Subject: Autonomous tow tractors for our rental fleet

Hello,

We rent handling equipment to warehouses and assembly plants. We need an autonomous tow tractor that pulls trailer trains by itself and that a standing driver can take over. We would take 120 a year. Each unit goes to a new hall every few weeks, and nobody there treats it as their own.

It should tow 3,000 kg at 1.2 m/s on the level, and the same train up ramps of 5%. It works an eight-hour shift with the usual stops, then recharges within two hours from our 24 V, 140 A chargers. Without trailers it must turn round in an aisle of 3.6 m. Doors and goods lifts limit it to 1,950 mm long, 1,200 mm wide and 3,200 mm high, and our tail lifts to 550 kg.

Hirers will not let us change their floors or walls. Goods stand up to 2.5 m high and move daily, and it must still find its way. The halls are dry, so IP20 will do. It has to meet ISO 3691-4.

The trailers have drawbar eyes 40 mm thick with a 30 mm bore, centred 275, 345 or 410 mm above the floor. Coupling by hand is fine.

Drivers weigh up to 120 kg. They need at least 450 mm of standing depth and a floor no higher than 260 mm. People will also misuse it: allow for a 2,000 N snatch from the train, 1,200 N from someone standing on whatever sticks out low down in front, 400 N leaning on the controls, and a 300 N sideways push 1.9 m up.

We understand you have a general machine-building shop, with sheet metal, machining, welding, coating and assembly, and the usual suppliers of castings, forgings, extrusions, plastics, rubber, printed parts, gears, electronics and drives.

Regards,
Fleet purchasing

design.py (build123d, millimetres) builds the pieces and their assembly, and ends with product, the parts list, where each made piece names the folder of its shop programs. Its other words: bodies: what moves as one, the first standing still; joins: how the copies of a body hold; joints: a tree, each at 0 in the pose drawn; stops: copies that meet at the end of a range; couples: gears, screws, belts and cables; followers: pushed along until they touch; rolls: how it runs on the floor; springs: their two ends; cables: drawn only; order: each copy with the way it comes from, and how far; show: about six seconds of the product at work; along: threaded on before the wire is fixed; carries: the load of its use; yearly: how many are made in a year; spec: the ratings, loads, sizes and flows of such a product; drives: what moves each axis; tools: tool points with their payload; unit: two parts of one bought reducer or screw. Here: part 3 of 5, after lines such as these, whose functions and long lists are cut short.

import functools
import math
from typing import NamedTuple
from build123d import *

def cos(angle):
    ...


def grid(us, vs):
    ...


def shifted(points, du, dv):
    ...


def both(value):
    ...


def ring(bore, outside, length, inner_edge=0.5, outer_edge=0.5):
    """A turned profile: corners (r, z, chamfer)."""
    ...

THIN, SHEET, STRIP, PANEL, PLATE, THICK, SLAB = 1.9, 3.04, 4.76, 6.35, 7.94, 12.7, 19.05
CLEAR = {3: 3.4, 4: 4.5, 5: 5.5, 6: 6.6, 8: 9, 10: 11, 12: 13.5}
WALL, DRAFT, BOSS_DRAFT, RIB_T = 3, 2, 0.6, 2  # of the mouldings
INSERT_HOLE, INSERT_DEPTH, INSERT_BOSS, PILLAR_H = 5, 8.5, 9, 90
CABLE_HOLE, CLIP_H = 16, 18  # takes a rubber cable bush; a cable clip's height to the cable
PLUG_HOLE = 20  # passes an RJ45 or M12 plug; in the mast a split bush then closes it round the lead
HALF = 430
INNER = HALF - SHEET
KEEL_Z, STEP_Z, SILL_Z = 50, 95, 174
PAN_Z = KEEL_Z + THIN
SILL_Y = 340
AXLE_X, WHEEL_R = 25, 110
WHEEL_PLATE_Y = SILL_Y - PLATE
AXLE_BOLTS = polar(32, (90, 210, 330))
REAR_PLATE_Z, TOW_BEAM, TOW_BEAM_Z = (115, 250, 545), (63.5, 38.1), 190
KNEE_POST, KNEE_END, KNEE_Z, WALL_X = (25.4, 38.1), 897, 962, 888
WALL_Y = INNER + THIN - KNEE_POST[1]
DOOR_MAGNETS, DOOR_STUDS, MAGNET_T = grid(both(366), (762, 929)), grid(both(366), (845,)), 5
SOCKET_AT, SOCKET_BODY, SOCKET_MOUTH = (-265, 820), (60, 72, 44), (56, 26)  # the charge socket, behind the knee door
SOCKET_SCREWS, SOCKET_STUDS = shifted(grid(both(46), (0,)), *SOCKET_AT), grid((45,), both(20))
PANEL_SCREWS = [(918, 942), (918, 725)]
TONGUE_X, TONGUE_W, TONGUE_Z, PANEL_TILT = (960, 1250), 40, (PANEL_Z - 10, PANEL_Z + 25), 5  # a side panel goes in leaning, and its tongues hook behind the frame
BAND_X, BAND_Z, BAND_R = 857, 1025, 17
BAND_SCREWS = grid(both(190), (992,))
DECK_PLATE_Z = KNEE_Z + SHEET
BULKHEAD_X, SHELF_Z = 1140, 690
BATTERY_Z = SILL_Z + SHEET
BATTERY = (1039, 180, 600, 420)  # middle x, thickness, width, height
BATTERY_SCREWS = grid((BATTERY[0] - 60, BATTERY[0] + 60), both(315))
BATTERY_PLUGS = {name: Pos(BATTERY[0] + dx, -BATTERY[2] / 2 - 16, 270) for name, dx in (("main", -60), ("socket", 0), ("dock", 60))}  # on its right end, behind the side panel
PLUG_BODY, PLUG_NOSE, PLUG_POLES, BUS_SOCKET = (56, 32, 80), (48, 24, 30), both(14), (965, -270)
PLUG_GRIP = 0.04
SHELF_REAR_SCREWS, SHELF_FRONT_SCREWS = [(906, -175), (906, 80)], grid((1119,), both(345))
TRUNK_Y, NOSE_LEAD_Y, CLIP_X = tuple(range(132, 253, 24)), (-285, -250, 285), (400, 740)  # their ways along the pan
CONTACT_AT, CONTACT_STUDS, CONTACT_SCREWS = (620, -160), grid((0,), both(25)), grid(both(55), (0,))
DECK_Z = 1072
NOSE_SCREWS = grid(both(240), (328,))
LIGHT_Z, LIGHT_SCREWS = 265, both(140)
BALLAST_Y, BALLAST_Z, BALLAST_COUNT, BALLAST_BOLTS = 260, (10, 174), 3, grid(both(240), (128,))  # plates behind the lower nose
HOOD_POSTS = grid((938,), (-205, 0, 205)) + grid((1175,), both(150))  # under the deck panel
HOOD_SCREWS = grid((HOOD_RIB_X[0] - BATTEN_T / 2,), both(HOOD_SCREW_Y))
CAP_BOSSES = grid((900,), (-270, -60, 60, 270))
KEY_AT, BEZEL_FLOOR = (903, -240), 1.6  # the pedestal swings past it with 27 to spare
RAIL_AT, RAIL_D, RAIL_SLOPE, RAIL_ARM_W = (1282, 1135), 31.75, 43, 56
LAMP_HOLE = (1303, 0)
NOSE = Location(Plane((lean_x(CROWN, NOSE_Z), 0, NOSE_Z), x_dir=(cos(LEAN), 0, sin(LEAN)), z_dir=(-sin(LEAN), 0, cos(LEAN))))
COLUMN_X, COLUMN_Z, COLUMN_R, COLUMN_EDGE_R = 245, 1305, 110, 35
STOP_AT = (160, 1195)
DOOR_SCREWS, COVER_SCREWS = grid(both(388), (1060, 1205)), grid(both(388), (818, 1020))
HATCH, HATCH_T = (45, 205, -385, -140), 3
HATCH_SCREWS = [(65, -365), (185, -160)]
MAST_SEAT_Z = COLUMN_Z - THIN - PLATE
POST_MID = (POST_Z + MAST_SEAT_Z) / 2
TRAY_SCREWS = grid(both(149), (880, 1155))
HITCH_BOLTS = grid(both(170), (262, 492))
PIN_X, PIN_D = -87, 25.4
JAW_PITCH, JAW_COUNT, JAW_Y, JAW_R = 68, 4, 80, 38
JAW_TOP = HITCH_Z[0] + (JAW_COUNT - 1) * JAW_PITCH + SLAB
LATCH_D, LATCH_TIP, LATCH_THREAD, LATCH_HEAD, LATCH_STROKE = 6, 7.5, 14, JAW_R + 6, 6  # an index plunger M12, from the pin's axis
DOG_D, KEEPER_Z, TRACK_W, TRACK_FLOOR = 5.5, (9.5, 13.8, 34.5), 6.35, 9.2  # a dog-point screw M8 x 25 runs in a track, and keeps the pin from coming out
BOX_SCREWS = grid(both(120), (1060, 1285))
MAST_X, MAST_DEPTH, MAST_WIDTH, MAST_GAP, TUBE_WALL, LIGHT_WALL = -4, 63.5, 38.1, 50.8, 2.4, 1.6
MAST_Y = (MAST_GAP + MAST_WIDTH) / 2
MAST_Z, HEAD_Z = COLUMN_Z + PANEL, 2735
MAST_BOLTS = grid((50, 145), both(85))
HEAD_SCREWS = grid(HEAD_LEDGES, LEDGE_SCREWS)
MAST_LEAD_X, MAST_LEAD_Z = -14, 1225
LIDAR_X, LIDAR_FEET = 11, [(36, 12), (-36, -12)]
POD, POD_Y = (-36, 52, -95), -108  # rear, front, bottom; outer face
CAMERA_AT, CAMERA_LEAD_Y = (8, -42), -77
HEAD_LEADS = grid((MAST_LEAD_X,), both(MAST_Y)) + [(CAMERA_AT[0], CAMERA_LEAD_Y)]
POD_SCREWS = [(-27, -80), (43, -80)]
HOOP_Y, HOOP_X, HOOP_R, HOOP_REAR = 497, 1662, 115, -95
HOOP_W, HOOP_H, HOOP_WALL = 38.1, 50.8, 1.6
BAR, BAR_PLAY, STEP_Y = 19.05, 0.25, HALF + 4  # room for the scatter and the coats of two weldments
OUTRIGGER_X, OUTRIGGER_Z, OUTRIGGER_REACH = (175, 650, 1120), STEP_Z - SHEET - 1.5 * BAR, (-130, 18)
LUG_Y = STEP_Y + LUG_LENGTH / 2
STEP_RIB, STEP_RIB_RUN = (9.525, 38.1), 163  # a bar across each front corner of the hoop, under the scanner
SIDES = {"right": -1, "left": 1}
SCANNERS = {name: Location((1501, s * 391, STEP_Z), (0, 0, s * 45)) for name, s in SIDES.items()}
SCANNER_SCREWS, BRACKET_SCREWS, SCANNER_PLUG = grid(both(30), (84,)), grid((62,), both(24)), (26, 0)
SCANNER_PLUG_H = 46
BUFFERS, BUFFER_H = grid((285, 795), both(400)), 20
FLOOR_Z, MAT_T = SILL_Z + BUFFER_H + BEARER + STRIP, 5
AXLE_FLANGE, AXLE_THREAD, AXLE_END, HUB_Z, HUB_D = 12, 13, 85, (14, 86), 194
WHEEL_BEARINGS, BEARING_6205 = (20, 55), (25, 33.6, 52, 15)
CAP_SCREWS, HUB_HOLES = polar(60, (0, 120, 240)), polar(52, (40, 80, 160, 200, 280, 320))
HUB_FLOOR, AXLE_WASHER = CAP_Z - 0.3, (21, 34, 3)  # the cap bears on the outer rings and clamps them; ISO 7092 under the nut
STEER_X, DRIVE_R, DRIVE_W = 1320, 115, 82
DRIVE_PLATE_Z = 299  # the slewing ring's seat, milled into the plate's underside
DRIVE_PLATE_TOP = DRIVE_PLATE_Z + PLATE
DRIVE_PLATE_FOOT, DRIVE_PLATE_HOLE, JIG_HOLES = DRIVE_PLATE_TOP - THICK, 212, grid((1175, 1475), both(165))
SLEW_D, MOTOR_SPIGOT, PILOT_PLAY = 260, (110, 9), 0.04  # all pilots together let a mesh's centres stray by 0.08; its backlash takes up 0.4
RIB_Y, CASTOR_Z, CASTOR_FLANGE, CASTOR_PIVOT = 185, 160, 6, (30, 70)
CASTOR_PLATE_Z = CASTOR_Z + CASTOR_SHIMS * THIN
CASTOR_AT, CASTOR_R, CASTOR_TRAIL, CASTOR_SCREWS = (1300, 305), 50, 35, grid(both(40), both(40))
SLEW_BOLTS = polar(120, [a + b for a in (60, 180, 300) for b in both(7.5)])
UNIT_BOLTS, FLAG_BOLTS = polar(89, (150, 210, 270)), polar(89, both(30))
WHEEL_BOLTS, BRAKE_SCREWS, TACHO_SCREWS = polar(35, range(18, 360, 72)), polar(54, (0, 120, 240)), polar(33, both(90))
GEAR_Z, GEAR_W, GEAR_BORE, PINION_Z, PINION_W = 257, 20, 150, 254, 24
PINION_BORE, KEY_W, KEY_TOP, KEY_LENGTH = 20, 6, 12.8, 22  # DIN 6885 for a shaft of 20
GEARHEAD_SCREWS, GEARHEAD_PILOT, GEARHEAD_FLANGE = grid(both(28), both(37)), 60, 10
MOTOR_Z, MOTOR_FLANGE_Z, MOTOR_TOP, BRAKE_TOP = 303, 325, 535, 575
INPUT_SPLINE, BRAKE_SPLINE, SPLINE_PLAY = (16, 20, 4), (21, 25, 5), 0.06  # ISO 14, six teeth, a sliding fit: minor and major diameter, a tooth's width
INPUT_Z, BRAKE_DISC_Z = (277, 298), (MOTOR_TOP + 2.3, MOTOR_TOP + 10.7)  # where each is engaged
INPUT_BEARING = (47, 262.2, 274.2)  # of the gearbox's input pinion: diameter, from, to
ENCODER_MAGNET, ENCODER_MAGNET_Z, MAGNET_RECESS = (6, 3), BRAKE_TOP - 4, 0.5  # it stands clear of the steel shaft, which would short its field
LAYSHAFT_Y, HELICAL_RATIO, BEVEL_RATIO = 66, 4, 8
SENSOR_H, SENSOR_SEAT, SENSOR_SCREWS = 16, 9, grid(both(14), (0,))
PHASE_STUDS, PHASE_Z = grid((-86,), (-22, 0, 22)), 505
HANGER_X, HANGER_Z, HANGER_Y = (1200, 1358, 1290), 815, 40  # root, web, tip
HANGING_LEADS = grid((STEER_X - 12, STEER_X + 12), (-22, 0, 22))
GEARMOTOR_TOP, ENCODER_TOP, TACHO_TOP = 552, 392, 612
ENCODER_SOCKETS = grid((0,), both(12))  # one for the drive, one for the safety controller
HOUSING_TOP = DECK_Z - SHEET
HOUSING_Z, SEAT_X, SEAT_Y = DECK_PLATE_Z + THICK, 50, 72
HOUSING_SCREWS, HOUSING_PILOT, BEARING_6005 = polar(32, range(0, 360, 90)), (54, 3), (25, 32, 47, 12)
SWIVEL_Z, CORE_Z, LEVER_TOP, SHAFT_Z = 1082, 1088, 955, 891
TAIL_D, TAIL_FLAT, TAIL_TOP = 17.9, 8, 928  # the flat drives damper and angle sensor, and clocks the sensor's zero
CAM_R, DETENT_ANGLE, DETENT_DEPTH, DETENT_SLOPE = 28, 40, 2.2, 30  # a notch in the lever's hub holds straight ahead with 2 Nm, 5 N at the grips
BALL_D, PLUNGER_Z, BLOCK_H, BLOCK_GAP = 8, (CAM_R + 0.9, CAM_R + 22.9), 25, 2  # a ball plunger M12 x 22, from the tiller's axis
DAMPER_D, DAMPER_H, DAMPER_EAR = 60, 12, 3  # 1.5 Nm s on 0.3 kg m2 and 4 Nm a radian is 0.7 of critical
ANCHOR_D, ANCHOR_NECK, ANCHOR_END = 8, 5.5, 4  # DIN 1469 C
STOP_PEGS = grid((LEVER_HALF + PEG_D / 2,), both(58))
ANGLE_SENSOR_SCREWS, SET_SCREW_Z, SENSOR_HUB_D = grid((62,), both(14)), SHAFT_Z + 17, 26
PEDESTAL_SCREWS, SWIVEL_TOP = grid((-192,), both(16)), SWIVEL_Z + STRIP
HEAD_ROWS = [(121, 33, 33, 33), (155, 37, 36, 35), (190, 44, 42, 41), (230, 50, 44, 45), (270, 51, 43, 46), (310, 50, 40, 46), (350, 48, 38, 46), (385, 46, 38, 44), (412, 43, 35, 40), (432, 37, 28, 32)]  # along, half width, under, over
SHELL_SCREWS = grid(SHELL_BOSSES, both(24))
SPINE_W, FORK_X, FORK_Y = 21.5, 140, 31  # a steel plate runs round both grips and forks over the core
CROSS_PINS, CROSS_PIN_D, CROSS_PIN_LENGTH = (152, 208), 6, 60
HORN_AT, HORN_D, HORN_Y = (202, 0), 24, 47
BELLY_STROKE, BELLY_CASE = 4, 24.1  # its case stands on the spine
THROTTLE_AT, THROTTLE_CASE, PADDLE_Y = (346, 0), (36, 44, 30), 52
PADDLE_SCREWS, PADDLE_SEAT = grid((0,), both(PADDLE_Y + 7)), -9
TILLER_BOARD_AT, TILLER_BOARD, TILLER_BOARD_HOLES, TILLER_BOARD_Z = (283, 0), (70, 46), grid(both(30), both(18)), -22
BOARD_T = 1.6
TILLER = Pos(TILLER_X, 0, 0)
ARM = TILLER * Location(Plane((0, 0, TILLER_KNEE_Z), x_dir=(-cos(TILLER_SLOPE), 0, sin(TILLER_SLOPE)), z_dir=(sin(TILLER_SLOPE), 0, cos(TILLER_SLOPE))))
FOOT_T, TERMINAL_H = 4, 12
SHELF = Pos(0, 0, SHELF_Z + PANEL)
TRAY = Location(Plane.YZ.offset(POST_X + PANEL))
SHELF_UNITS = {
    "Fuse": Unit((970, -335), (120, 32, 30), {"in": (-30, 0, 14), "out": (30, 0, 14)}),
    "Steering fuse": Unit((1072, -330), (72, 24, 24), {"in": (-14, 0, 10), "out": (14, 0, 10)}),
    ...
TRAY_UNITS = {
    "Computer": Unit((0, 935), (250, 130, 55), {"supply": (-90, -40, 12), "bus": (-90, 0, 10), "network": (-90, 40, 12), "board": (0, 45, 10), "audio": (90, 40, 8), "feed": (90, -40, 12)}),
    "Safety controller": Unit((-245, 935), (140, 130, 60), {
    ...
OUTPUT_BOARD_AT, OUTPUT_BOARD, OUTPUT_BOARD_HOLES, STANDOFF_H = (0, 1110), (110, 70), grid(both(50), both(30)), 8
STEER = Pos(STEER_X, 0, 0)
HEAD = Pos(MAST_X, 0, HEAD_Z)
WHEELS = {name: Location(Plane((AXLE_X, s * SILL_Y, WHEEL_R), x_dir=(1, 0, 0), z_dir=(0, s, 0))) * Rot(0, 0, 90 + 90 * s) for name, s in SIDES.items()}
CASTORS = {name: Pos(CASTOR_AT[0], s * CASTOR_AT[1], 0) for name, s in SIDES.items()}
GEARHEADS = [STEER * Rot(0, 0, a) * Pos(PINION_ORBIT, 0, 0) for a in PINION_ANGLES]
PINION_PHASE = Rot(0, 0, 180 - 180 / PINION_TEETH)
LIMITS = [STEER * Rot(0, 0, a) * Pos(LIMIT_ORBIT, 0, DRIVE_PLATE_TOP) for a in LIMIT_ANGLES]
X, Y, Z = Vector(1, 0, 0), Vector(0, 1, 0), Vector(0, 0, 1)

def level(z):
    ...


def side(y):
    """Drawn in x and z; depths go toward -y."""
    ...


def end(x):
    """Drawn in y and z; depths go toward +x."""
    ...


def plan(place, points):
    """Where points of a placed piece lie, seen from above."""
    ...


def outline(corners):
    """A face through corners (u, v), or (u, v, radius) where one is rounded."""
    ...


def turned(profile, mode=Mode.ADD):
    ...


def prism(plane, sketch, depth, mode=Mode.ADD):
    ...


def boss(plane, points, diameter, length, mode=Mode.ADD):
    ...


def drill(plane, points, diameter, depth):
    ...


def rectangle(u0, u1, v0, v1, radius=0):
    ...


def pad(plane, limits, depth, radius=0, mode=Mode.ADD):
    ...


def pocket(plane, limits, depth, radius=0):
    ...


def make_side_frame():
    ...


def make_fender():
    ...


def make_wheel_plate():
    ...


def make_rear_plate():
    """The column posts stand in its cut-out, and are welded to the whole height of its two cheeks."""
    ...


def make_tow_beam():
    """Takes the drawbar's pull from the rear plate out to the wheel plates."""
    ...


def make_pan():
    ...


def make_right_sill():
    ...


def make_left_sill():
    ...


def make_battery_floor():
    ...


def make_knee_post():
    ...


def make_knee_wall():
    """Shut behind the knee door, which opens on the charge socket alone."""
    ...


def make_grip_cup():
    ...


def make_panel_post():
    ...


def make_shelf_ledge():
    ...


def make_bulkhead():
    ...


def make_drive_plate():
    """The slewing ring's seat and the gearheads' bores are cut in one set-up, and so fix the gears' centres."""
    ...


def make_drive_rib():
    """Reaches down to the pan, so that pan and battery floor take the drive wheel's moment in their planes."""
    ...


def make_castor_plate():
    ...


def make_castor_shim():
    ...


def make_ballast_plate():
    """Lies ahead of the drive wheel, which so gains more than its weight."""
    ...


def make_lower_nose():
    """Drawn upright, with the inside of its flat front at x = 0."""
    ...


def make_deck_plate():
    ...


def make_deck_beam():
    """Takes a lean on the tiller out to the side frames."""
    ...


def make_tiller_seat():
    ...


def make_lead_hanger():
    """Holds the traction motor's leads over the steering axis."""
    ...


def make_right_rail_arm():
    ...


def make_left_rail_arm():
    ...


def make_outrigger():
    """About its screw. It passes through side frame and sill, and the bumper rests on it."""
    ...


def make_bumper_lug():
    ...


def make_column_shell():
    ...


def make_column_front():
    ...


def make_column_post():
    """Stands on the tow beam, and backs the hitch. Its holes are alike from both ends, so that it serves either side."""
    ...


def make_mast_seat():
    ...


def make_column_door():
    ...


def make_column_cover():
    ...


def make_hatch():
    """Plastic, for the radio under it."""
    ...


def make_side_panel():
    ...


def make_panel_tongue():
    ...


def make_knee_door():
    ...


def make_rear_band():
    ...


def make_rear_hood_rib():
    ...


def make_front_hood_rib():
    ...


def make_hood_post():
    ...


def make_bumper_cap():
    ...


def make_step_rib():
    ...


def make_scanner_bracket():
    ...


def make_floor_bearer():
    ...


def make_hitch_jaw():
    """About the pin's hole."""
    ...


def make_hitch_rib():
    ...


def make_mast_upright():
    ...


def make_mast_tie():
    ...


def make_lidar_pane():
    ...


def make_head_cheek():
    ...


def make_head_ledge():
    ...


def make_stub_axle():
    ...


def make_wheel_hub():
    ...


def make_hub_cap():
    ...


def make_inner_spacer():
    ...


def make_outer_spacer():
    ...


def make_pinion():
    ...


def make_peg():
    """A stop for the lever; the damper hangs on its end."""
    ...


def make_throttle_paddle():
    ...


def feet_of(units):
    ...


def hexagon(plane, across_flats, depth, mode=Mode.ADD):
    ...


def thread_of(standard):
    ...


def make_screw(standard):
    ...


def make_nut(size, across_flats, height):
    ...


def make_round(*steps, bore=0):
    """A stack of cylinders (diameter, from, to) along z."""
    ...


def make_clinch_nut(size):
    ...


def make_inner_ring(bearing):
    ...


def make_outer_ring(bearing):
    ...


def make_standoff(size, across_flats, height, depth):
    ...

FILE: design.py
def make_washer(bore, outside, thickness):
    with BuildPart() as part:
        turned(ring(bore, outside, thickness, 0.1, 0.3))
    return part.part


def make_lock_nut():
    """ISO 7040 M8."""
    with BuildPart() as part:
        add(make_nut(8, 13, 6.8))
        add(make_round((12, 6.8, 9.2), bore=8))
    return part.part


def make_bush(hole, split_open=False):
    with BuildPart() as part:
        add(make_round((hole + 1.6, -9, -7), (hole + 0.4, -7, 0), (hole + 4, 0, 2), bore=10))
        if split_open:
            pocket(level(-9), (0, hole, *both(0.2)), 11)
    return part.part


def make_spring_anchor(length):
    """A grooved pin with a neck, from the middle of the neck."""
    return make_round((ANCHOR_D - 0.1, -ANCHOR_END, -1.2), (ANCHOR_NECK, -1.2, 1.2), (ANCHOR_D + 0.08, 1.2, length - ANCHOR_END))


def make_key():
    with BuildPart() as part:
        with BuildSketch(end(PINION_BORE / 2 - 3.5)):
            SlotOverall(KEY_LENGTH, KEY_W, rotation=90)
        extrude(amount=KEY_W)
    return part.part

# ================================================================ Bought units, to their outer sizes unless they are outside
def make_gearbox_case():
    wall = DRIVE_W / 2 + 5
    with BuildPart() as part:
        boss(level(GEAR_Z - 20), [(0, 0)], 212, 20)
        boss(level(GEAR_Z - 24), [(0, LAYSHAFT_Y)], 116, 24)
        boss(level(GEAR_Z), [(0, 0)], GEAR_BORE - PILOT_PLAY, MOTOR_Z - GEAR_Z - 3)
        drill(level(MOTOR_Z), [(0, 0)], MOTOR_SPIGOT[0], -MOTOR_SPIGOT[1] - 0.5)
        prism(side(wall), outline([(-80, GEAR_Z - 20), (-60, 190, 60), (-60, DRIVE_R), (60, DRIVE_R), (60, 190, 60), (80, GEAR_Z - 20)]), -50)
        boss(side(wall), [(0, DRIVE_R)], 136, -50)
        prism(end(-22), outline([(wall + 50, 52), (120, 200), (120, GEAR_Z - 22), (wall + 50, GEAR_Z - 22)]), 44)
        boss(side(wall), [(0, DRIVE_R)], 80, wall - 2)
        drill(level(241), [(0, 0)], 27, 60)
        drill(level(262), [(0, 0)], 36.4, 40)
        add(make_round((INPUT_BEARING[0] + 0.4, INPUT_BEARING[1] - 0.2, INPUT_BEARING[2] + 0.2)), mode=Mode.SUBTRACT)
        drill(level(241), [(0, LAYSHAFT_Y)], 107, 13)
        drill(level(150), [(0, LAYSHAFT_Y)], 24.4, 92)
        drill(side(50), [(0, DRIVE_R)], 116, -10)
        drill(side(0), [(0, DRIVE_R)], 40.4, -88)
        drill(level(GEAR_Z), UNIT_BOLTS + FLAG_BOLTS, 8, -20)
    return part.part


def splined(spline, play=0):
    """The section of a straight-sided spline's hub, or less its play that of the shaft."""
    minor, major, width = (size - play for size in spline)
    with BuildSketch() as sketch:
        for angle in (0, 60, 120):
            Rectangle(major + 1, width, rotation=angle)
        Circle(major / 2, mode=Mode.INTERSECT)
        Circle(minor / 2)
    return sketch.sketch


def make_gearbox_input():
    """It runs in the gearbox's own bearing, and the motor's shaft slides into its greased, splined socket."""
    low, mouth = INPUT_Z
    with BuildPart() as part:
        add(make_round((26.4, 242, 262.2), INPUT_BEARING, (36, INPUT_BEARING[2], mouth)))
        prism(level(low - 2), splined(INPUT_SPLINE), mouth - low + 2, Mode.SUBTRACT)
        turned([(0, mouth - 1), (INPUT_SPLINE[1] / 2 - 0.5, mouth - 1), (INPUT_SPLINE[1] / 2 + 0.5, mouth), (0, mouth)], Mode.SUBTRACT)
    return part.part


def make_gearbox_layshaft():
    return make_round((14, 155, 175), (24, 175, 242), (105, 242, 253))


def make_gearbox_output():
    """Along z, which lies along +y."""
    with BuildPart() as part:
        add(make_round((43.9, -36, -18), (96, -18, 0), (40, 0, 87), (112, 51, 58.7)))
        drill(level(0), WHEEL_BOLTS, 10, -18)
    return part.part


def make_drive_wheel():
    half = DRIVE_W / 2
    with BuildPart() as part:
        turned([(22, -30, 1), (84, -30), (92, -half), (DRIVE_R, -half, 4), (DRIVE_R, half, 4), (88, half), (84, -18), (22, -18, 1)])
        drill(level(-18), WHEEL_BOLTS, CLEAR[10], -12)
    return part.part


def make_slewing_outer_ring():
    top = DRIVE_PLATE_Z
    with BuildPart() as part:
        turned([(103.3, top - 20), (SLEW_D / 2, top - 20, 1), (SLEW_D / 2, top, 1), (103.3, top), (103.3, top - 6), (107.3, top - 10), (103.3, top - 14)])
        drill(level(top), SLEW_BOLTS, 10, -20)
    return part.part


def make_slewing_inner_ring():
    top, bottom = DRIVE_PLATE_Z, GEAR_Z + GEAR_W
    with BuildPart() as part:
        turned([(GEAR_BORE / 2, bottom, 1), (103, bottom), (103, top - 14), (107, top - 10), (103, top - 6), (103, MOTOR_Z, 1), (GEAR_BORE / 2, MOTOR_Z, 1)])
        drill(level(bottom), UNIT_BOLTS + FLAG_BOLTS, CLEAR[8], 30)
    return part.part


def make_traction_stator():
    with BuildPart() as part:
        add(make_round((200, MOTOR_Z, MOTOR_FLANGE_Z), (143, MOTOR_FLANGE_Z, MOTOR_TOP - 15), (150, MOTOR_TOP - 15, MOTOR_TOP), bore=25.2))
        spigot, foot = (MOTOR_SPIGOT[0] - PILOT_PLAY) / 2, MOTOR_Z - MOTOR_SPIGOT[1]
        turned([(30, foot), (spigot, foot, 1), (spigot, MOTOR_Z), (30, MOTOR_Z)])  # centres the motor on the gearbox
        drill(level(340), [(0, 0)], 82, 165)
        pad(level(PHASE_Z - 32), (-98, -60, *both(32)), 20, 4)
        boss(level(PHASE_Z - 12), PHASE_STUDS, 14, 12)
        drill(level(MOTOR_Z), UNIT_BOLTS + FLAG_BOLTS, CLEAR[8], MOTOR_FLANGE_Z - MOTOR_Z)
        drill(level(MOTOR_TOP), BRAKE_SCREWS, 6, -14)
    return part.part


def make_traction_rotor():
    """Splined at both ends, for the gearbox and for the brake's disc."""
    foot, shoulder, top = INPUT_Z[0], INPUT_Z[1] + 1, ENCODER_MAGNET_Z + MAGNET_RECESS
    with BuildPart() as part:
        prism(level(foot), splined(INPUT_SPLINE, SPLINE_PLAY), shoulder - foot)
        prism(level(MOTOR_TOP), splined(BRAKE_SPLINE, SPLINE_PLAY), top - MOTOR_TOP)
        turned([(0, foot), (INPUT_SPLINE[1] / 2, foot, 1), (INPUT_SPLINE[1] / 2, shoulder), (BRAKE_SPLINE[1] / 2, shoulder), (BRAKE_SPLINE[1] / 2, top, 1), (0, top)], Mode.INTERSECT)
        add(make_round((25, shoulder, MOTOR_TOP), (81, 341, 504)))
        drill(level(top), [(0, 0)], ENCODER_MAGNET[0] + 0.1, -MAGNET_RECESS)
    return part.part


def make_brake_disc():
    """It floats on the shaft's spline, between the brake's armature and its back plate."""
    low, high = BRAKE_DISC_Z
    with BuildPart() as part:
        boss(level(low), [(0, 0)], 90, high - low)
        prism(level(low), splined(BRAKE_SPLINE), high - low, Mode.SUBTRACT)
    return part.part


def make_brake():
    with BuildPart() as part:
        add(make_round((126, MOTOR_TOP, BRAKE_TOP), bore=26))
        drill(level(MOTOR_TOP + 2), [(0, 0)], 92, 9)
        drill(level(MOTOR_TOP), BRAKE_SCREWS, CLEAR[6], BRAKE_TOP - MOTOR_TOP)
        drill(level(BRAKE_TOP), TACHO_SCREWS, 4, -9)
    return part.part


def make_motor_encoder():
    with BuildPart() as part:
        boss(level(BRAKE_TOP), [(0, 0)], 52, TACHO_TOP - TERMINAL_H - BRAKE_TOP)
        boss(level(TACHO_TOP), ENCODER_SOCKETS, 14, -TERMINAL_H)
        pad(level(BRAKE_TOP), (*both(8), *both(40)), FOOT_T, 6)
        drill(level(BRAKE_TOP), TACHO_SCREWS, CLEAR[4], FOOT_T)
    return part.part


def gearhead_flange():
    pad(level(DRIVE_PLATE_TOP), (*both(44), *both(44)), GEARHEAD_FLANGE, 6)
    boss(level(DRIVE_PLATE_TOP), [(0, 0)], GEARHEAD_PILOT - PILOT_PLAY, -5)
    drill(level(DRIVE_PLATE_TOP), GEARHEAD_SCREWS, CLEAR[6], GEARHEAD_FLANGE)


def make_steering_gearmotor():
    with BuildPart() as part:
        gearhead_flange()
        boss(level(DRIVE_PLATE_TOP), [(0, 0)], 78, 95)
        pad(level(400), (*both(30), *both(30)), 120, 7)
        boss(level(520), [(0, 0)], 56, 20)
        boss(level(540), grid((0,), both(15)), 16, GEARMOTOR_TOP - 540)
        drill(level(300), [(0, 0)], PINION_BORE + 0.2, 41)
    return part.part


def make_steering_encoder():
    with BuildPart() as part:
        gearhead_flange()
        add(make_round((64, DRIVE_PLATE_TOP, 345), (58, 345, ENCODER_TOP - TERMINAL_H)))
        boss(level(ENCODER_TOP), ENCODER_SOCKETS, 14, -TERMINAL_H)
        drill(level(300), [(0, 0)], PINION_BORE + 0.2, 41)
    return part.part


def make_keyed_shaft():
    with BuildPart() as part:
        add(make_round((PINION_BORE - 0.02, PINION_Z + 0.5, 340), (25, PINION_Z + PINION_W, 301.7)))
        add(Pos(0, 0, PINION_Z + PINION_W / 2) * make_key(), mode=Mode.SUBTRACT)
        drill(level(PINION_Z), [(0, 0)], 6, 17)
    return part.part


def make_proximity_sensor():
    with BuildPart() as part:
        pad(level(0), (*both(20), *both(12)), SENSOR_H, 3)
        drill(level(0), SENSOR_SCREWS, CLEAR[4], SENSOR_H)
        drill(level(SENSOR_SEAT), SENSOR_SCREWS, 8, SENSOR_H)
    return part.part


def make_castor_head():
    with BuildPart() as part:
        pad(level(CASTOR_Z), (*both(50), *both(50)), -CASTOR_FLANGE, 8)
        add(make_round((72, 145, CASTOR_Z - CASTOR_FLANGE), (20, 132, 145), (30, 128, 132)))
        drill(level(CASTOR_Z), CASTOR_SCREWS, CLEAR[8], -CASTOR_FLANGE)
    return part.part


def make_castor_fork():
    x, z = CASTOR_PIVOT
    with BuildPart() as part:
        add(make_round((74, 132.2, 144.8), bore=20.3))
        for y in (-26.2, 30.2):
            prism(side(y), outline([(24, 136), (-24, 136), (x - 14, z - 14, 12), (x + 16, z - 14, 12)]), 4)
        boss(side(33), [CASTOR_PIVOT], 12, 66)
    return part.part


def make_castor_arm():
    """It swings on a soft torsion spring in its hub, and bears hard only when the tractor leans."""
    (x, z), axle = CASTOR_PIVOT, (-CASTOR_TRAIL, CASTOR_R)
    with BuildPart() as part:
        for y in (-22, 26):
            prism(side(y), outline([(x, z - 12), (x, z + 12), (axle[0], axle[1] + 12), (axle[0], axle[1] - 12)]), 4)
            boss(side(y), [axle], 26, 4)
        boss(side(26), [CASTOR_PIVOT], 28, 52)
        boss(side(30), [axle], 12, 60)
        drill(side(26), [CASTOR_PIVOT], 12.2, 52)
    return part.part


def make_castor_wheel():
    with BuildPart() as part:
        turned([(6.1, -21.8), (14, -21.8), (16, -12), (36, -12), (38, -20), (CASTOR_R, -20, 4), (CASTOR_R, 20, 4), (38, 20), (36, 12), (16, 12), (14, 21.8), (6.1, 21.8)])
    return part.part


def make_rear_tyre():
    with BuildPart() as part:
        turned([(HUB_D / 2 + 0.05, HUB_Z[0]), (WHEEL_R, HUB_Z[0], 3), (WHEEL_R, HUB_Z[1], 3), (HUB_D / 2 + 0.05, HUB_Z[1])])
    return part.part


def make_battery():
    x, thickness, width, height = BATTERY
    with BuildPart() as part:
        pad(level(0), (x - thickness / 2, x + thickness / 2, *both(width / 2)), height, 8)
        pad(level(height - 30), (x - thickness / 2 - 1.5, x + thickness / 2 + 1.5, *both(width / 2 + 1.5)), 30, 9)
        pad(level(0), (x - 80, x + 80, *both(width / 2 + 28)), 6, 6)
        drill(level(0), BATTERY_SCREWS, CLEAR[6], 6)
        boss(level(height), [BUS_SOCKET], 16, TERMINAL_H)
        for place in BATTERY_PLUGS.values():
            pad(Plane(place), (*both(PLUG_BODY[0] / 2), *both(PLUG_BODY[1] / 2)), -PLUG_BODY[2])
            pocket(Plane(place), (*both((PLUG_NOSE[0] - PLUG_GRIP) / 2), *both((PLUG_NOSE[1] - PLUG_GRIP) / 2)), -PLUG_NOSE[2] - 1, 3)
        for hand in both(1):  # a handle at each end
            pad(level(140), (x - 52, x + 52, *sorted((hand * (width / 2 - 1), hand * (width / 2 + 48)))), 16)
            pocket(level(140), (x - 42, x + 42, *sorted((hand * width / 2, hand * (width / 2 + 34)))), 16)
    return part.part


def make_battery_plug():
    """Its contacts are sunk in the nose; it is pulled by its loop."""
    width, depth, height = PLUG_BODY
    with BuildPart() as part:
        pad(level(0), (*both(width / 2), *both(depth / 2 - 0.5)), height, 3)
        pad(level(0), (*both(PLUG_NOSE[0] / 2), *both(PLUG_NOSE[1] / 2)), -PLUG_NOSE[2], 3)
        chamfer(part.faces().sort_by(Axis.Z)[0].edges(), 1)
        pad(end(-7), (-depth / 2 - 36, 0, 4, height - 4), 14, 8)
        pocket(end(-7), (-depth / 2 - 26, -depth / 2, 14, height - 14), 14, 5)
    return part.part


def make_unit(unit):
    length, width, height = unit.size
    with BuildPart() as part:
        pad(level(0), (*both(length / 2), *both(width / 2)), FOOT_T, 3)
        pad(level(0), (*both(length / 2 - 13), *both(width / 2)), height, 5)
        drill(level(0), unit.feet, CLEAR[4], FOOT_T)
        for x, y, diameter in unit.terminals.values():
            boss(level(height), [(x, y)], diameter, TERMINAL_H)
    return part.part


def make_dock_contacts():
    with BuildPart() as part:
        pad(level(0), (*both(70), *both(55)), -12, 8)
        for _, y in CONTACT_STUDS:
            pad(level(-12), (*both(42), y - 18, y + 18), -8, 4)
        boss(level(0), CONTACT_STUDS, 16, 16)
        drill(level(0), CONTACT_SCREWS, CLEAR[6], -12)
    return part.part


def make_charge_socket():
    """From its flange, which lies behind the knee wall."""
    (depth, width, height), (mouth_w, mouth_h), screws_at = SOCKET_BODY, SOCKET_MOUTH, shifted(SOCKET_SCREWS, -SOCKET_AT[0], -SOCKET_AT[1])
    with BuildPart() as part:
        pad(end(0), (*both(screws_at[1][0] + 10), *both(height / 2)), 8, 5)
        pad(end(0), (*both(width / 2), *both(height / 2)), depth, 5)
        pocket(end(0), (*both(mouth_w / 2), *both(mouth_h / 2)), 36, 3)
        boss(level(height / 2), SOCKET_STUDS, 14, TERMINAL_H)
        drill(end(0), screws_at, 5, 8)
    return part.part


def make_mast_coupler():
    """An RJ45 socket at each end: one is reached with the mast box off, the other through the column's door."""
    with BuildPart() as part:
        add(make_round((20, -30, -14), (22, -14, 0), (29, 0, 8)))
        for z, depth in ((8, -12), (-30, 12)):
            pocket(level(z), (*both(6), *both(5.5)), depth)
    return part.part


def make_cable_clip():
    with BuildPart() as part:
        pad(level(0), (*both(10), *both(10)), 3, 2)
        pad(level(0), (*both(5), *both(2)), CLIP_H)
        boss(end(-5), [(0, CLIP_H)], 14, 10)
        drill(end(-5), [(0, CLIP_H)], 10, 10)
    return part.part


def make_keeper():
    tip, shoulder, rear = KEEPER_Z
    with BuildPart() as part:
        add(make_round((DOG_D, tip, shoulder), (8, shoulder, rear)))
        hexagon(level(rear), 4, -4, Mode.SUBTRACT)
    return part.part


def make_latch():
    with BuildPart() as part:
        boss(level(LATCH_THREAD), [(0, 0)], 12, JAW_R - LATCH_THREAD)
        hexagon(level(JAW_R), 14, LATCH_HEAD - JAW_R)
        drill(level(0), [(0, 0)], LATCH_D + 0.1, LATCH_HEAD)
    return part.part


def make_latch_pin():
    with BuildPart() as part:
        turned([(0, LATCH_TIP), (LATCH_D / 2, LATCH_TIP, 0.5), (LATCH_D / 2, LATCH_HEAD), (6, LATCH_HEAD), (6, LATCH_HEAD + 6), (10, LATCH_HEAD + 9), (10, LATCH_HEAD + 14, 2), (0, LATCH_HEAD + 14)])
    return part.part


def make_plunger():
    front, rear = PLUNGER_Z
    with BuildPart() as part:
        boss(level(front), [(0, 0)], 12, rear - front)
        drill(level(front), [(0, 0)], BALL_D + 0.1, 12)
        hexagon(level(rear), 6, -4, Mode.SUBTRACT)
    return part.part


def make_plunger_ball():
    with BuildPart() as part:
        with Locations((0, 0, CAM_R - DETENT_DEPTH + BALL_D / 2 / cos(DETENT_SLOPE))):
            Sphere(BALL_D / 2)
    return part.part


def make_scanner():
    with BuildPart() as part:
        prism(level(68), outline([(SHEET, -50, 4), (104, -50, 16), (104, 50, 16), (SHEET, 50, 4)]), 32)
        fillet(part.faces().sort_by(Axis.Z)[-1].edges(), 3)
        drill(end(SHEET), SCANNER_SCREWS, 5, 10)
    return part.part


def make_scanner_window():
    with BuildPart() as part:
        loft([level(14) * rectangle(8, 94, *both(36), 14), level(68) * rectangle(8, 101, *both(46), 14)])
        boss(level(14), [SCANNER_PLUG], 15, -SCANNER_PLUG_H)  # its M12 socket and angled plug, which is reached under the step
    return part.part


def make_lidar():
    with BuildPart() as part:
        pad(level(0), (*both(42), *both(19)), FOOT_T, 5)
        add(make_round((60, 0, 48), (54, 48, 76), (58, 76, 84)))
        boss(end(-28), [(0, 24)], 14, -12)
        drill(level(0), LIDAR_FEET, CLEAR[4], FOOT_T)
    return part.part


def make_camera():
    """Its lead leaves the side of the stem, straight up into the head."""
    with BuildPart() as part:
        turned([(0, -38), (10, -38), (10, -20), (11, -20), (11, 0), (34, 0), (34, 5), (29, 10), (29, 22, 2), (20, 22), (20, 17), (14, 17), (12, 20), (0, 21)])
    return part.part


def make_stop_button():
    return make_round((20, -46, -14), (22, -14, 0), (64, 0, 12))


def make_stop_head():
    with BuildPart() as part:
        turned([(0, 12), (30, 12), (30, 30, 4), (14, 32), (0, 32)])
    return part.part


def make_key_switch():
    with BuildPart() as part:
        turned([(0, -48), (10, -48), (10, -16), (11, -16), (11, 0), (17, 0), (17, 24, 4), (0, 24)])
    return part.part


def make_switch_key():
    with BuildPart() as part:
        prism(side(4), outline([(-6, 24), (6, 24), (17, 32, 3), (17, 56, 7), (-17, 56, 7), (-17, 32, 3)]), 8)
        drill(side(4), [(0, 48)], 6, 8)
    return part.part


def make_deck_button():
    """A flush push button or gauge of 16."""
    with BuildPart() as part:
        turned([(0, -28), (7, -28), (7, -14), (8, -14), (8, 0), (9.5, 0), (9.5, 2, 0.8), (6.5, 2), (6.5, 1.2), (0, 1.2)])
    return part.part


def make_horn_button():
    """From the middle of the head. It stands on the spine, and the shells keep it by its collar."""
    with BuildPart() as part:
        turned([(0, FORK_Y + 0.1), (HORN_D / 2, FORK_Y + 0.1), (HORN_D / 2, 38), (14, 38), (14, 40), (HORN_D / 2, 40), (HORN_D / 2, HORN_Y, 1), (9, HORN_Y), (8, HORN_Y + 1.5), (0, HORN_Y + 2)])
    return part.part


def make_antenna():
    with BuildPart() as part:
        turned([(0, -10), (4, -10), (4, 0), (12, 0), (12, 42), (16, 50), (15, 182, 4), (0, 182)])
    return part.part


def make_spot_light():
    """About the middle of the grab rail."""
    with BuildPart() as part:
        pad(level(4), (-14, 30, *both(20)), RAIL_D / 2 + 2, 4)
        pad(end(12), (*both(32), 18, 68), 72, 10)
        fillet([e for f in part.faces().filter_by(Plane.YZ).sort_by(Axis.X)[-1:] for e in f.edges()], 6)
        drill(side(20), [(0, 0)], RAIL_D, 40)
        drill(level(0), [(0, 0)], CLEAR[6], 30)
        drill(end(84), [(0, 43)], 34, -4)
    return part.part


def make_status_light():
    with BuildPart() as part:
        pad(end(SHEET), (*both(LIGHT_SCREWS[1] + 10), *both(12)), 4, 8)
        pad(end(SHEET), (*both(LIGHT_SCREWS[1] - 10), *both(12)), 9, 8)
        drill(end(SHEET), grid(LIGHT_SCREWS, (0,)), CLEAR[4], 4)
    return part.part


def make_buffer():
    with BuildPart() as part:
        add(make_round((6, -10, 0), (30, 0, BUFFER_H)))
        drill(level(BUFFER_H), [(0, 0)], 6, -12)
    return part.part


def make_throttle():
    length, width, height = THROTTLE_CASE
    with BuildPart() as part:
        Box(length, width, height)
        drill(side(width), [(0, 0)], 8.2, 2 * width)
    return part.part


def make_throttle_shaft():
    with BuildPart() as part:
        boss(side(PADDLE_Y), [(0, 0)], 8, 2 * PADDLE_Y)
        pad(side(PADDLE_Y + 14), (*both(3), *both(3)), 2 * PADDLE_Y + 28)
        drill(level(-3), PADDLE_SCREWS, 3.2, 6)
    return part.part


def make_belly_switch():
    """From the tip of the head."""
    with BuildPart() as part:
        pad(end(-BELLY_CASE), (*both(18), *both(14)), BELLY_CASE - WALL - 0.6, 4)
        pad(end(-WALL - 0.6), (*both(15), *both(12)), WALL + 0.6)
        pocket(end(0), (*both(10.1), *both(7.1)), -13 - BELLY_STROKE, 3)
    return part.part


def make_belly_button():
    with BuildPart() as part:
        pad(end(BELLY_STROKE + 0.5), (*both(28), -22, 20), 7, 14)
        fillet(part.faces().sort_by(Axis.X)[-1].edges(), 4)
        pad(end(-13), (*both(10), *both(7)), 13.5 + BELLY_STROKE, 3)
    return part.part


def flatted_hub(diameter, bottom, top):
    """Slides on the tiller shaft's tail, and is driven by its flat."""
    with BuildPart() as part:
        add(make_round((diameter, bottom, top), bore=TAIL_D + 0.05))
        pad(level(bottom), (*both(5), -TAIL_D / 2 - 1, -TAIL_FLAT - 0.03), top - bottom)
    return part.part


def make_damper():
    with BuildPart() as part:
        boss(level(TAIL_TOP), [(0, 0)], DAMPER_D, -DAMPER_H)
        for x, y in STOP_PEGS:
            prism(level(TAIL_TOP), outline([(12, 0), (28, 0), (x + 8, y * 1.15, 7), (x - 8, y * 1.15, 7)]), -DAMPER_EAR)
        drill(level(TAIL_TOP), [(0, 0)], SENSOR_HUB_D + 0.2, -DAMPER_H)
        drill(level(TAIL_TOP), STOP_PEGS, CLEAR[5], -DAMPER_EAR)
    return part.part


def make_damper_hub():
    return flatted_hub(SENSOR_HUB_D, TAIL_TOP - DAMPER_H, TAIL_TOP - 0.5)


def make_angle_sensor():
    """It rides on the shaft; its spring-steel arm only keeps it from turning."""
    with BuildPart() as part:
        boss(level(SHAFT_Z + 2), [(0, 0)], 52, 12)
        pad(level(SHAFT_Z + 2), (0, 53, *both(10)), 6)
        pad(level(SHAFT_Z + 2), (52.2, 53, *both(10)), KNEE_Z - SHAFT_Z - 2)
        pad(level(KNEE_Z), (47, 70, *both(21)), -FOOT_T, 3)
        drill(level(SHAFT_Z), [(0, 0)], SENSOR_HUB_D + 0.2, 25)
        drill(level(KNEE_Z), ANGLE_SENSOR_SCREWS, CLEAR[4], -FOOT_T)
    return part.part


def make_angle_sensor_hub():
    with BuildPart() as part:
        add(flatted_hub(SENSOR_HUB_D, SHAFT_Z + 2, SHAFT_Z + 20))
        drill(side(0), [(0, SET_SCREW_Z)], 3, SENSOR_HUB_D / 2)
    return part.part


# ================================================================ Screws
class Screws(NamedTuple):
    """A set of screws: their heads bear at the points and face the way. Clinch nuts, if any, lie grip behind in the host."""
    standard: str
    way: Vector
    points: list
    host: str = ""
    grip: float = 0


def fixing(standard, plane, points, host="", grip=0, flip=False):
    """Screws whose heads lie on a plane's upper side, or flipped on its lower."""
    return Screws(standard, plane.z_dir * (-1 if flip else 1), [plane.from_local_coords(p) for p in points], host, grip)


def on(place, plane):
    return Plane(place * Location(plane))


TILLER_BOARD_PLACE = ARM * Pos(*TILLER_BOARD_AT, TILLER_BOARD_Z)
OUTPUT_BOARD_PLACE = TRAY * Pos(*OUTPUT_BOARD_AT, STANDOFF_H)
WHEEL_AXIS = STEER * Location(Plane((0, 0, DRIVE_R), x_dir=X, z_dir=Y))
PILLARS = [Pos(*p, DECK_PLATE_Z + PILLAR_H) for p in CAP_BOSSES] + [TILLER * Pos(*p, SWIVEL_TOP + PILLAR_H) for p in PEDESTAL_SCREWS]
OUTRIGGERS, WASHER_T = [(x, y) for y in both(LUG_Y) for x in OUTRIGGER_X], 4
THROTTLE_PLACE = ARM * Pos(THROTTLE_AT[0], 0, THROTTLE_AT[1])
SCREWS = {
    **{f"{name} axle": fixing("ISO4762 M10x20", on(place, level(-PLATE)), AXLE_BOLTS, flip=True) for name, place in WHEELS.items()},
    **{f"{name} cap": fixing("ISO4762 M6x65", on(place, level(HUB_Z[0])), CAP_SCREWS, flip=True) for name, place in WHEELS.items()},
    **{f"{name} castor": fixing("ISO4762 M8x20", on(place, level(CASTOR_Z - CASTOR_FLANGE)), CASTOR_SCREWS, flip=True) for name, place in CASTORS.items()},
    **{f"{name} panel": fixing("ISO7380 M6x12", side(s * (INNER + THIN)), PANEL_SCREWS, f"Panel post-{1 + (s > 0)}", THIN + SHEET, s > 0) for name, s in SIDES.items()},
    **{f"{name} rail": fixing("ISO10642 M8x20", side(s * (INNER + PLATE)), [RAIL_AT], flip=s > 0) for name, s in SIDES.items()},
    "bumper": fixing("ISO4017 M8x35", level(OUTRIGGER_Z - BAR / 2 - WASHER_T), OUTRIGGERS, flip=True),
    "slewing ring": fixing("ISO4762 M10x25", on(STEER, level(DRIVE_PLATE_TOP)), SLEW_BOLTS),
    "drive unit": fixing("ISO4762 M8x80", on(STEER, level(MOTOR_FLANGE_Z)), UNIT_BOLTS),
    "flag": fixing("ISO4762 M8x80", on(STEER, level(MOTOR_FLANGE_Z + SHEET)), FLAG_BOLTS),
    "drive wheel": fixing("ISO4017 M10x25", on(WHEEL_AXIS, level(-30)), WHEEL_BOLTS, flip=True),
    "brake": fixing("ISO4762 M6x50", on(STEER, level(BRAKE_TOP)), BRAKE_SCREWS),
    "motor encoder": fixing("ISO4762 M4x10", on(STEER, level(BRAKE_TOP + FOOT_T)), TACHO_SCREWS),
    "gearheads": fixing("ISO4762 M6x16", level(DRIVE_PLATE_TOP + GEARHEAD_FLANGE), [p for place in GEARHEADS for p in plan(place, GEARHEAD_SCREWS)]),
    **{f"pinion {k}": fixing("ISO4762 M6x16", on(place, level(PINION_Z - 3)), [(0, 0)], flip=True) for k, place in enumerate(GEARHEADS, 1)},
    "limits": fixing("ISO4762 M4x16", level(DRIVE_PLATE_TOP + SENSOR_SEAT), [p for place in LIMITS for p in plan(place, SENSOR_SCREWS)]),
    "ballast": fixing("ISO4762 M8x80", on(NOSE, end(SHEET)), BALLAST_BOLTS),
    "charge socket": fixing("ISO7380 M5x8", end(WALL_X), SOCKET_SCREWS, flip=True),
    "shelf rear": fixing("ISO4762 M6x16", on(SHELF, level(0)), SHELF_REAR_SCREWS, "Shelf ledge-1", PANEL + SHEET),
    "shelf front": fixing("ISO4762 M6x16", on(SHELF, level(0)), SHELF_FRONT_SCREWS, "Bulkhead-1", PANEL + SHEET),
    "shelf units": fixing("ISO4762 M4x10", on(SHELF, level(FOOT_T)), feet_of(SHELF_UNITS)),
    "left tray": fixing("ISO4762 M6x16", on(TRAY, level(0)), TRAY_SCREWS[2:], "Column post-1", PANEL + SHEET),
    "right tray": fixing("ISO4762 M6x16", on(TRAY, level(0)), TRAY_SCREWS[:2], "Column post-2", PANEL + SHEET),
    "tray units": fixing("ISO4762 M4x10", on(TRAY, level(FOOT_T)), feet_of(TRAY_UNITS)),
    "output board": fixing("ISO7045 M3x6", on(OUTPUT_BOARD_PLACE, level(BOARD_T)), OUTPUT_BOARD_HOLES),
    "battery": fixing("ISO4762 M6x16", level(BATTERY_Z + 6), BATTERY_SCREWS, "Battery floor-1", 6 + SHEET),
    "dock contacts": fixing("ISO4762 M6x20", level(KEEL_Z - 12), shifted(CONTACT_SCREWS, *CONTACT_AT), "Pan-1", 12 + THIN, True),
    "tiller housing": fixing("ISO4762 M5x25", level(KNEE_Z), plan(TILLER, HOUSING_SCREWS), flip=True),
    "hood posts": fixing("ISO4762 M5x12", level(KNEE_Z), HOOD_POSTS, flip=True),
    "angle sensor": fixing("ISO4762 M4x10", on(TILLER, level(KNEE_Z - FOOT_T)), ANGLE_SENSOR_SCREWS, "Deck plate-1", FOOT_T + SHEET, True),
    "damper": fixing("ISO4762 M5x12", on(TILLER, level(TAIL_TOP - DAMPER_EAR)), STOP_PEGS, flip=True),
    "deck panel": fixing("ISO7380 M5x12", on(TILLER, level(DECK_Z)), HOUSING_SCREWS),
    "hood rear": fixing("ISO4762 M4x10", level(KNEE_Z), HOOD_SCREWS, flip=True),
    "hood front": fixing("TAPPING 4.2x16", on(NOSE, end(SHEET)), NOSE_SCREWS),
    "status light": fixing("ISO4762 M4x10", on(NOSE, end(SHEET + 4)), grid(LIGHT_SCREWS, (LIGHT_Z,)), "Lower nose-1", SHEET + 4),
    "deck caps": fixing("ISO4762 M4x10", level(KNEE_Z), CAP_BOSSES, flip=True),
    "rear band": fixing("ISO7380 M6x12", end(BAND_X), BAND_SCREWS, "Deck plate-1", 2 * SHEET, True),
    "column doors": fixing("ISO7380 M5x8", end(COLUMN_X + THIN), DOOR_SCREWS + COVER_SCREWS, "Column front-1", 2 * THIN),
    "hatch": fixing("ISO7380 M5x8", level(COLUMN_Z + HATCH_T), HATCH_SCREWS, "Column front-1", HATCH_T + THIN),
    "mast box": fixing("ISO7380 M5x8", end(-THIN), BOX_SCREWS, "Column shell-1", 2 * THIN, True),
    "hitch": fixing("ISO4762 M12x35", end(-THICK), HITCH_BOLTS, flip=True),
    "mast": fixing("ISO4762 M8x20", level(MAST_Z), MAST_BOLTS),
    "head": fixing("ISO4762 M4x10", on(HEAD, level(0)), HEAD_SCREWS, flip=True),
    "pod": fixing("TAPPING 4.2x16", on(HEAD, level(STRIP)), POD_SCREWS),
    "lidar": fixing("ISO4762 M4x10", on(HEAD, level(STRIP + FOOT_T)), shifted(LIDAR_FEET, LIDAR_X, 0)),
    "floor": fixing("ISO7380 M6x40", level(FLOOR_Z), BUFFERS),
    **{f"{name} scanner": fixing("ISO4762 M5x10", on(place, end(0)), SCANNER_SCREWS, flip=True) for name, place in SCANNERS.items()},
    **{f"{name} bracket": fixing("ISO4762 M5x10", on(SCANNERS[name], level(-SHEET)), BRACKET_SCREWS, f"Scanner bracket-{k}", 2 * SHEET, True) for k, name in enumerate(SIDES, 1)},
    "spot light": fixing("ISO4762 M6x16", level(RAIL_AT[1] + RAIL_D / 2 + 6), [(RAIL_AT[0], 0)]),
    "pedestal": fixing("ISO4762 M4x10", on(TILLER, level(SWIVEL_Z)), PEDESTAL_SCREWS, flip=True),

    "tiller shells": fixing("ISO4762 M4x25", on(ARM, level(-THICK / 2 - WALL)), SHELL_SCREWS, flip=True),
    "paddles": fixing("TAPPING 2.9x19", on(THROTTLE_PLACE, level(PADDLE_SEAT)), PADDLE_SCREWS, flip=True),
    "tiller board": fixing("TAPPING 2.9x9.5", on(TILLER_BOARD_PLACE, level(BOARD_T)), TILLER_BOARD_HOLES),
}
SCREW_KINDS = {"ISO4762": "Cap screw", "ISO7380": "Button screw", "ISO10642": "Countersunk screw", "ISO4017": "Hexagon bolt", "ISO7045": "Pan screw", "TAPPING": "Tapping screw"}


def screw_name(standard):
    kind, size = standard.split()
    return f"{SCREW_KINDS[kind]} {size}"


def clinch_size(group):
    return int(thread_of(group.standard)[0]) if group.host else 0


def screws(standard):
    """Every screw of that standard, in its place."""
    screw = make_screw(standard)
    return [Location(Plane(p, z_dir=group.way)) * screw for group in SCREWS.values() if group.standard == standard for p in group.points]


def clinch_nuts(size):
    nut = make_clinch_nut(size)
    places = [Plane(p - group.way * group.grip, z_dir=-group.way) for group in SCREWS.values() if clinch_size(group) == size for p in group.points]
    places += [Plane((*p, SILL_Z - SHEET), z_dir=-Z) for p in BUFFERS] * (size == 6)
    return [Location(place) * nut for place in places]


def copies_of(sets, kind):
    """The copies' names in those sets of screws; kind gives the piece's name for a set."""
    names, counts = [], {}
    for name, group in SCREWS.items():
        for _ in group.points:
            counts[kind(group)] = counts.get(kind(group), 0) + 1
            names += [f"{kind(group)}-{counts[kind(group)]}"] * (name in sets)
    return names


def screws_of(*sets):
    return copies_of(sets, lambda group: screw_name(group.standard))


def nuts_of(*sets):
    return copies_of(sets, lambda group: f"Clinch nut M{clinch_size(group)}")


BUFFER_NUTS = [f"Clinch nut M6-{sum(len(g.points) for g in SCREWS.values() if clinch_size(g) == 6) + k}" for k in (1, 2, 3, 4)]


# ================================================================ Assembly
if __name__ == "__main__":
    HERE = Location()
    frame_y, panel_y = HALF - SHEET / 2, INNER + THIN / 2
    outward = {name: Location(Plane((0, s * HALF, 0), x_dir=X, z_dir=Y * s)) for name, s in SIDES.items()}
    stop_places = [Pos(STOP_AT[0], 0, STOP_AT[1]) * place for place in outward.values()]
    camera_place = HEAD * Location(Plane((CAMERA_AT[0], POD_Y, CAMERA_AT[1]), x_dir=X, z_dir=-Y))
    key_place = Pos(*KEY_AT, DECK_Z + BEZEL_FLOOR)
    post_place = Pos(0, 0, POST_MID)
    head_tip = ARM * Pos(HEAD_ROWS[-1][0], 0, 0)
    insert_places = PILLARS + [ARM * Pos(*p, THICK / 2) for p in SHELL_SCREWS] + [Pos(*p, DECK_PLATE_Z) for p in HOOD_SCREWS]
    step_rib_places = [Pos(HOOP_X - (HOOP_W + STEP_RIB_RUN) / 2, s * (HOOP_Y - (HOOP_W + STEP_RIB_RUN) / 2), STEP_Z - SHEET - STEP_RIB[1] / 2) * Rot(0, 0, s * 45) * Rot(90, 0, 0) for s in both(1)]
    bush_places = [Pos(*KEY_AT, DECK_PLATE_Z), Pos(*LAMP_HOLE, DECK_Z), *[Pos(*p, HANGER_Z) for p in HANGING_LEADS]]
    split_bush_places = [Location(Plane((MAST_X + MAST_LEAD_X, y, COLUMN_Z), z_dir=-Z)) for y in both(MAST_Y)] + [HEAD * Pos(*p, STRIP) for p in HEAD_LEADS]
    clip_places = [Pos(*p, PAN_Z) for p in grid(CLIP_X, TRUNK_Y + NOSE_LEAD_Y)] + [Pos(CASTOR_AT[0] + 51, y, CASTOR_PLATE_Z + PLATE) for y in NOSE_LEAD_Y]
    coupler_places = [Location(Plane((0, y, MAST_LEAD_Z), z_dir=-X)) for y in both(MAST_Y)]
    top_jaw_place = Pos(PIN_X, 0, JAW_TOP - SLAB)
    tiller_bearings = [TILLER * Pos(0, 0, z) for z in (HOUSING_Z, HOUSING_TOP - BEARING_6005[3])]
    pinion_places = [place * PINION_PHASE for place in GEARHEADS]
    side_frame, fender, wheel_plate, panel_post, side_panel = make_side_frame(), make_fender(), make_wheel_plate(), make_panel_post(), make_side_panel()
    panel_tongue = make_panel_tongue()
    rib, castor_plate, outrigger, post, hood_post, cap = make_drive_rib(), make_castor_plate(), make_outrigger(), make_column_post(), make_hood_post(), make_bumper_cap()
    bearer, jaw, hitch_rib, upright, tie, peg = make_floor_bearer(), make_hitch_jaw(), make_hitch_rib(), make_mast_upright(), make_mast_tie(), make_peg()
    axle, hub, hub_cap, inner_spacer, outer_spacer, tyre = make_stub_axle(), make_wheel_hub(), make_hub_cap(), make_inner_spacer(), make_outer_spacer(), make_rear_tyre()
    pinion, keyed_shaft, key, paddle, sensor = make_pinion(), make_keyed_shaft(), make_key(), make_throttle_paddle(), make_proximity_sensor()
    castor_head, castor_fork, castor_arm, castor_wheel, buffer = make_castor_head(), make_castor_fork(), make_castor_arm(), make_castor_wheel(), make_buffer()
    stop_button, stop_head, standoff, pillar = make_stop_button(), make_stop_head(), make_standoff(3, 5.5, STANDOFF_H, 6), make_standoff(4, 7, PILLAR_H, 10)
    cheek, ledge, pane, ballast, shim, step_rib = make_head_cheek(), make_head_ledge(), make_lidar_pane(), make_ballast_plate(), make_castor_shim(), make_step_rib()
    rear_rib, front_rib, bracket, scanner, scanner_window = make_rear_hood_rib(), make_front_hood_rib(), make_scanner_bracket(), make_scanner(), make_scanner_window()
    deck_button, horn_button, battery_plug, cross_pin = make_deck_button(), make_horn_button(), make_battery_plug(), make_round((CROSS_PIN_D + 0.08, *both(CROSS_PIN_LENGTH / 2)))
    cable_bush, split_bush, clip = make_bush(CABLE_HOLE), make_bush(PLUG_HOLE, True), make_cable_clip()
    lug, washer, axle_washer, coupler = make_bumper_lug(), make_washer(8.4, 23, WASHER_T), make_washer(*AXLE_WASHER), make_mast_coupler()
    thin_nut, panel_nut, button_nut, weld_nut, lock_nut = make_nut(20, 30, 10), make_nut(22, 27, 6), make_nut(16, 19, 5), make_nut(12, 19, 10), make_lock_nut()
    end_washer, insert = make_round((28, -3, 0), bore=CLEAR[6]), make_round((INSERT_HOLE, -8, 0), bore=4)
    door_stud, magnet, knee_post = make_round((7.5, 0, 1), (6, 1, 15)), make_round((20, 0, MAGNET_T)), make_knee_post()
    wheel_inner, wheel_outer, tiller_inner, tiller_outer = (make(bearing) for bearing in (BEARING_6205, BEARING_6005) for make in (make_inner_ring, make_outer_ring))

    def boxed(place, units, name):
        return place * Pos(*units[name].at) * make_unit(units[name])

    assembly = Compound(children=[
        Pos(0, 0, KEEL_Z) * make_pan(),  # Pan-1
        *[Pos(0, y, 0) * side_frame for y in both(frame_y)],  # Side frame
        HERE * make_right_sill(),  # Right sill-1
        HERE * make_left_sill(),  # Left sill-1
        *[Pos(0, y, 0) * fender for y in both((INNER + WHEEL_PLATE_Y) / 2)],  # Fender
        *[Pos(0, y, 0) * wheel_plate for y in both(SILL_Y - PLATE / 2)],  # Wheel plate
        Pos(THIN, 0, 0) * make_rear_plate(),  # Rear plate-1
        Pos(THIN + PLATE + TOW_BEAM[0] / 2, 0, TOW_BEAM_Z) * make_tow_beam(),  # Tow beam-1
        *[Location(end(THIN + PLATE)) * Pos(*p) * weld_nut for p in HITCH_BOLTS],  # Weld nut
        HERE * make_bulkhead(),  # Bulkhead-1
        Pos(0, 0, SILL_Z) * make_battery_floor(),  # Battery floor-1
        *[Pos(KNEE_END - KNEE_POST[0] / 2, y, SILL_Z) * knee_post for y in both(WALL_Y + KNEE_POST[1] / 2)],  # Knee post
        Pos(WALL_X, 0, 0) * make_knee_wall(),  # Knee wall-1
        Pos(WALL_X, 0, 0) * make_grip_cup(),  # Grip cup-1
        *[Pos(0, y, 0) * panel_post for y in both(INNER - SHEET / 2)],  # Panel post
        Pos(0, 0, SHELF_Z - SHEET) * make_shelf_ledge(),  # Shelf ledge-1
        Pos(0, 0, DRIVE_PLATE_FOOT) * make_drive_plate(),  # Drive plate-1
        *[Pos(0, y, 0) * rib for y in both(RIB_Y + STRIP / 2)],  # Drive rib
        *[place * Pos(0, 0, CASTOR_PLATE_Z + PLATE / 2) * Rot(0, 0, 180 * (name == "right")) * castor_plate for name, place in CASTORS.items()],  # Castor plate
        NOSE * make_lower_nose(),  # Lower nose-1
        *[NOSE * Pos(-k * SLAB, 0, 0) * ballast for k in range(BALLAST_COUNT)],  # Ballast plate
        *[NOSE * Location(end(-BALLAST_COUNT * SLAB)) * Pos(*p) * Rot(180, 0, 0) * lock_nut for p in BALLAST_BOLTS],  # Lock nut
        HERE * make_deck_plate(),  # Deck plate-1
        TILLER * Pos(-SEAT_X - KNEE_POST[1] / 2, 0, DECK_PLATE_Z + KNEE_POST[0] / 2) * make_deck_beam(),  # Deck beam-1
        TILLER * Pos(0, 0, DECK_PLATE_Z) * make_tiller_seat(),  # Tiller seat-1
        HERE * make_lead_hanger(),  # Lead hanger-1
        Pos(0, -INNER - PLATE / 2, 0) * make_right_rail_arm(),  # Right rail arm-1
        Pos(0, INNER + PLATE / 2, 0) * make_left_rail_arm(),  # Left rail arm-1
        *[Pos(x, y, OUTRIGGER_Z) * Rot(0, 0, 180 * (y < 0)) * outrigger for x, y in OUTRIGGERS],  # Outrigger
        *[Pos(*p, OUTRIGGER_Z + BAR) * lug for p in OUTRIGGERS],  # Bumper lug
        *[Pos(*p, OUTRIGGER_Z - BAR / 2 - WASHER_T) * washer for p in OUTRIGGERS],  # Washer
        *[post_place * Rot(turn, 0, 0) * post for turn in (0, 180)],  # Column post
        Pos(0, 0, MAST_SEAT_Z) * make_mast_seat(),  # Mast seat-1
        HERE * make_column_shell(),  # Column shell-1
        HERE * make_column_front(),  # Column front-1
        Pos(COLUMN_X, 0, 0) * make_column_door(),  # Column door-1
        Pos(COLUMN_X, 0, 0) * make_column_cover(),  # Column cover-1
        Pos(0, 0, COLUMN_Z) * make_hatch(),  # Hatch-1
        *[Pos(0, y, 0) * side_panel for y in both(panel_y)],  # Side panel
        *[Pos(x, y, 0) * panel_tongue for y in both(panel_y - THIN) for x in TONGUE_X],  # Panel tongue
        Pos(WALL_X - MAGNET_T - THIN, 0, 0) * make_knee_door(),  # Knee door-1
        *[Location(end(WALL_X - MAGNET_T)) * Pos(*p) * door_stud for p in DOOR_STUDS],  # Door stud
        *[Location(end(WALL_X - MAGNET_T)) * Pos(*p) * magnet for p in DOOR_MAGNETS],  # Door magnet
        HERE * make_rear_band(),  # Rear band-1
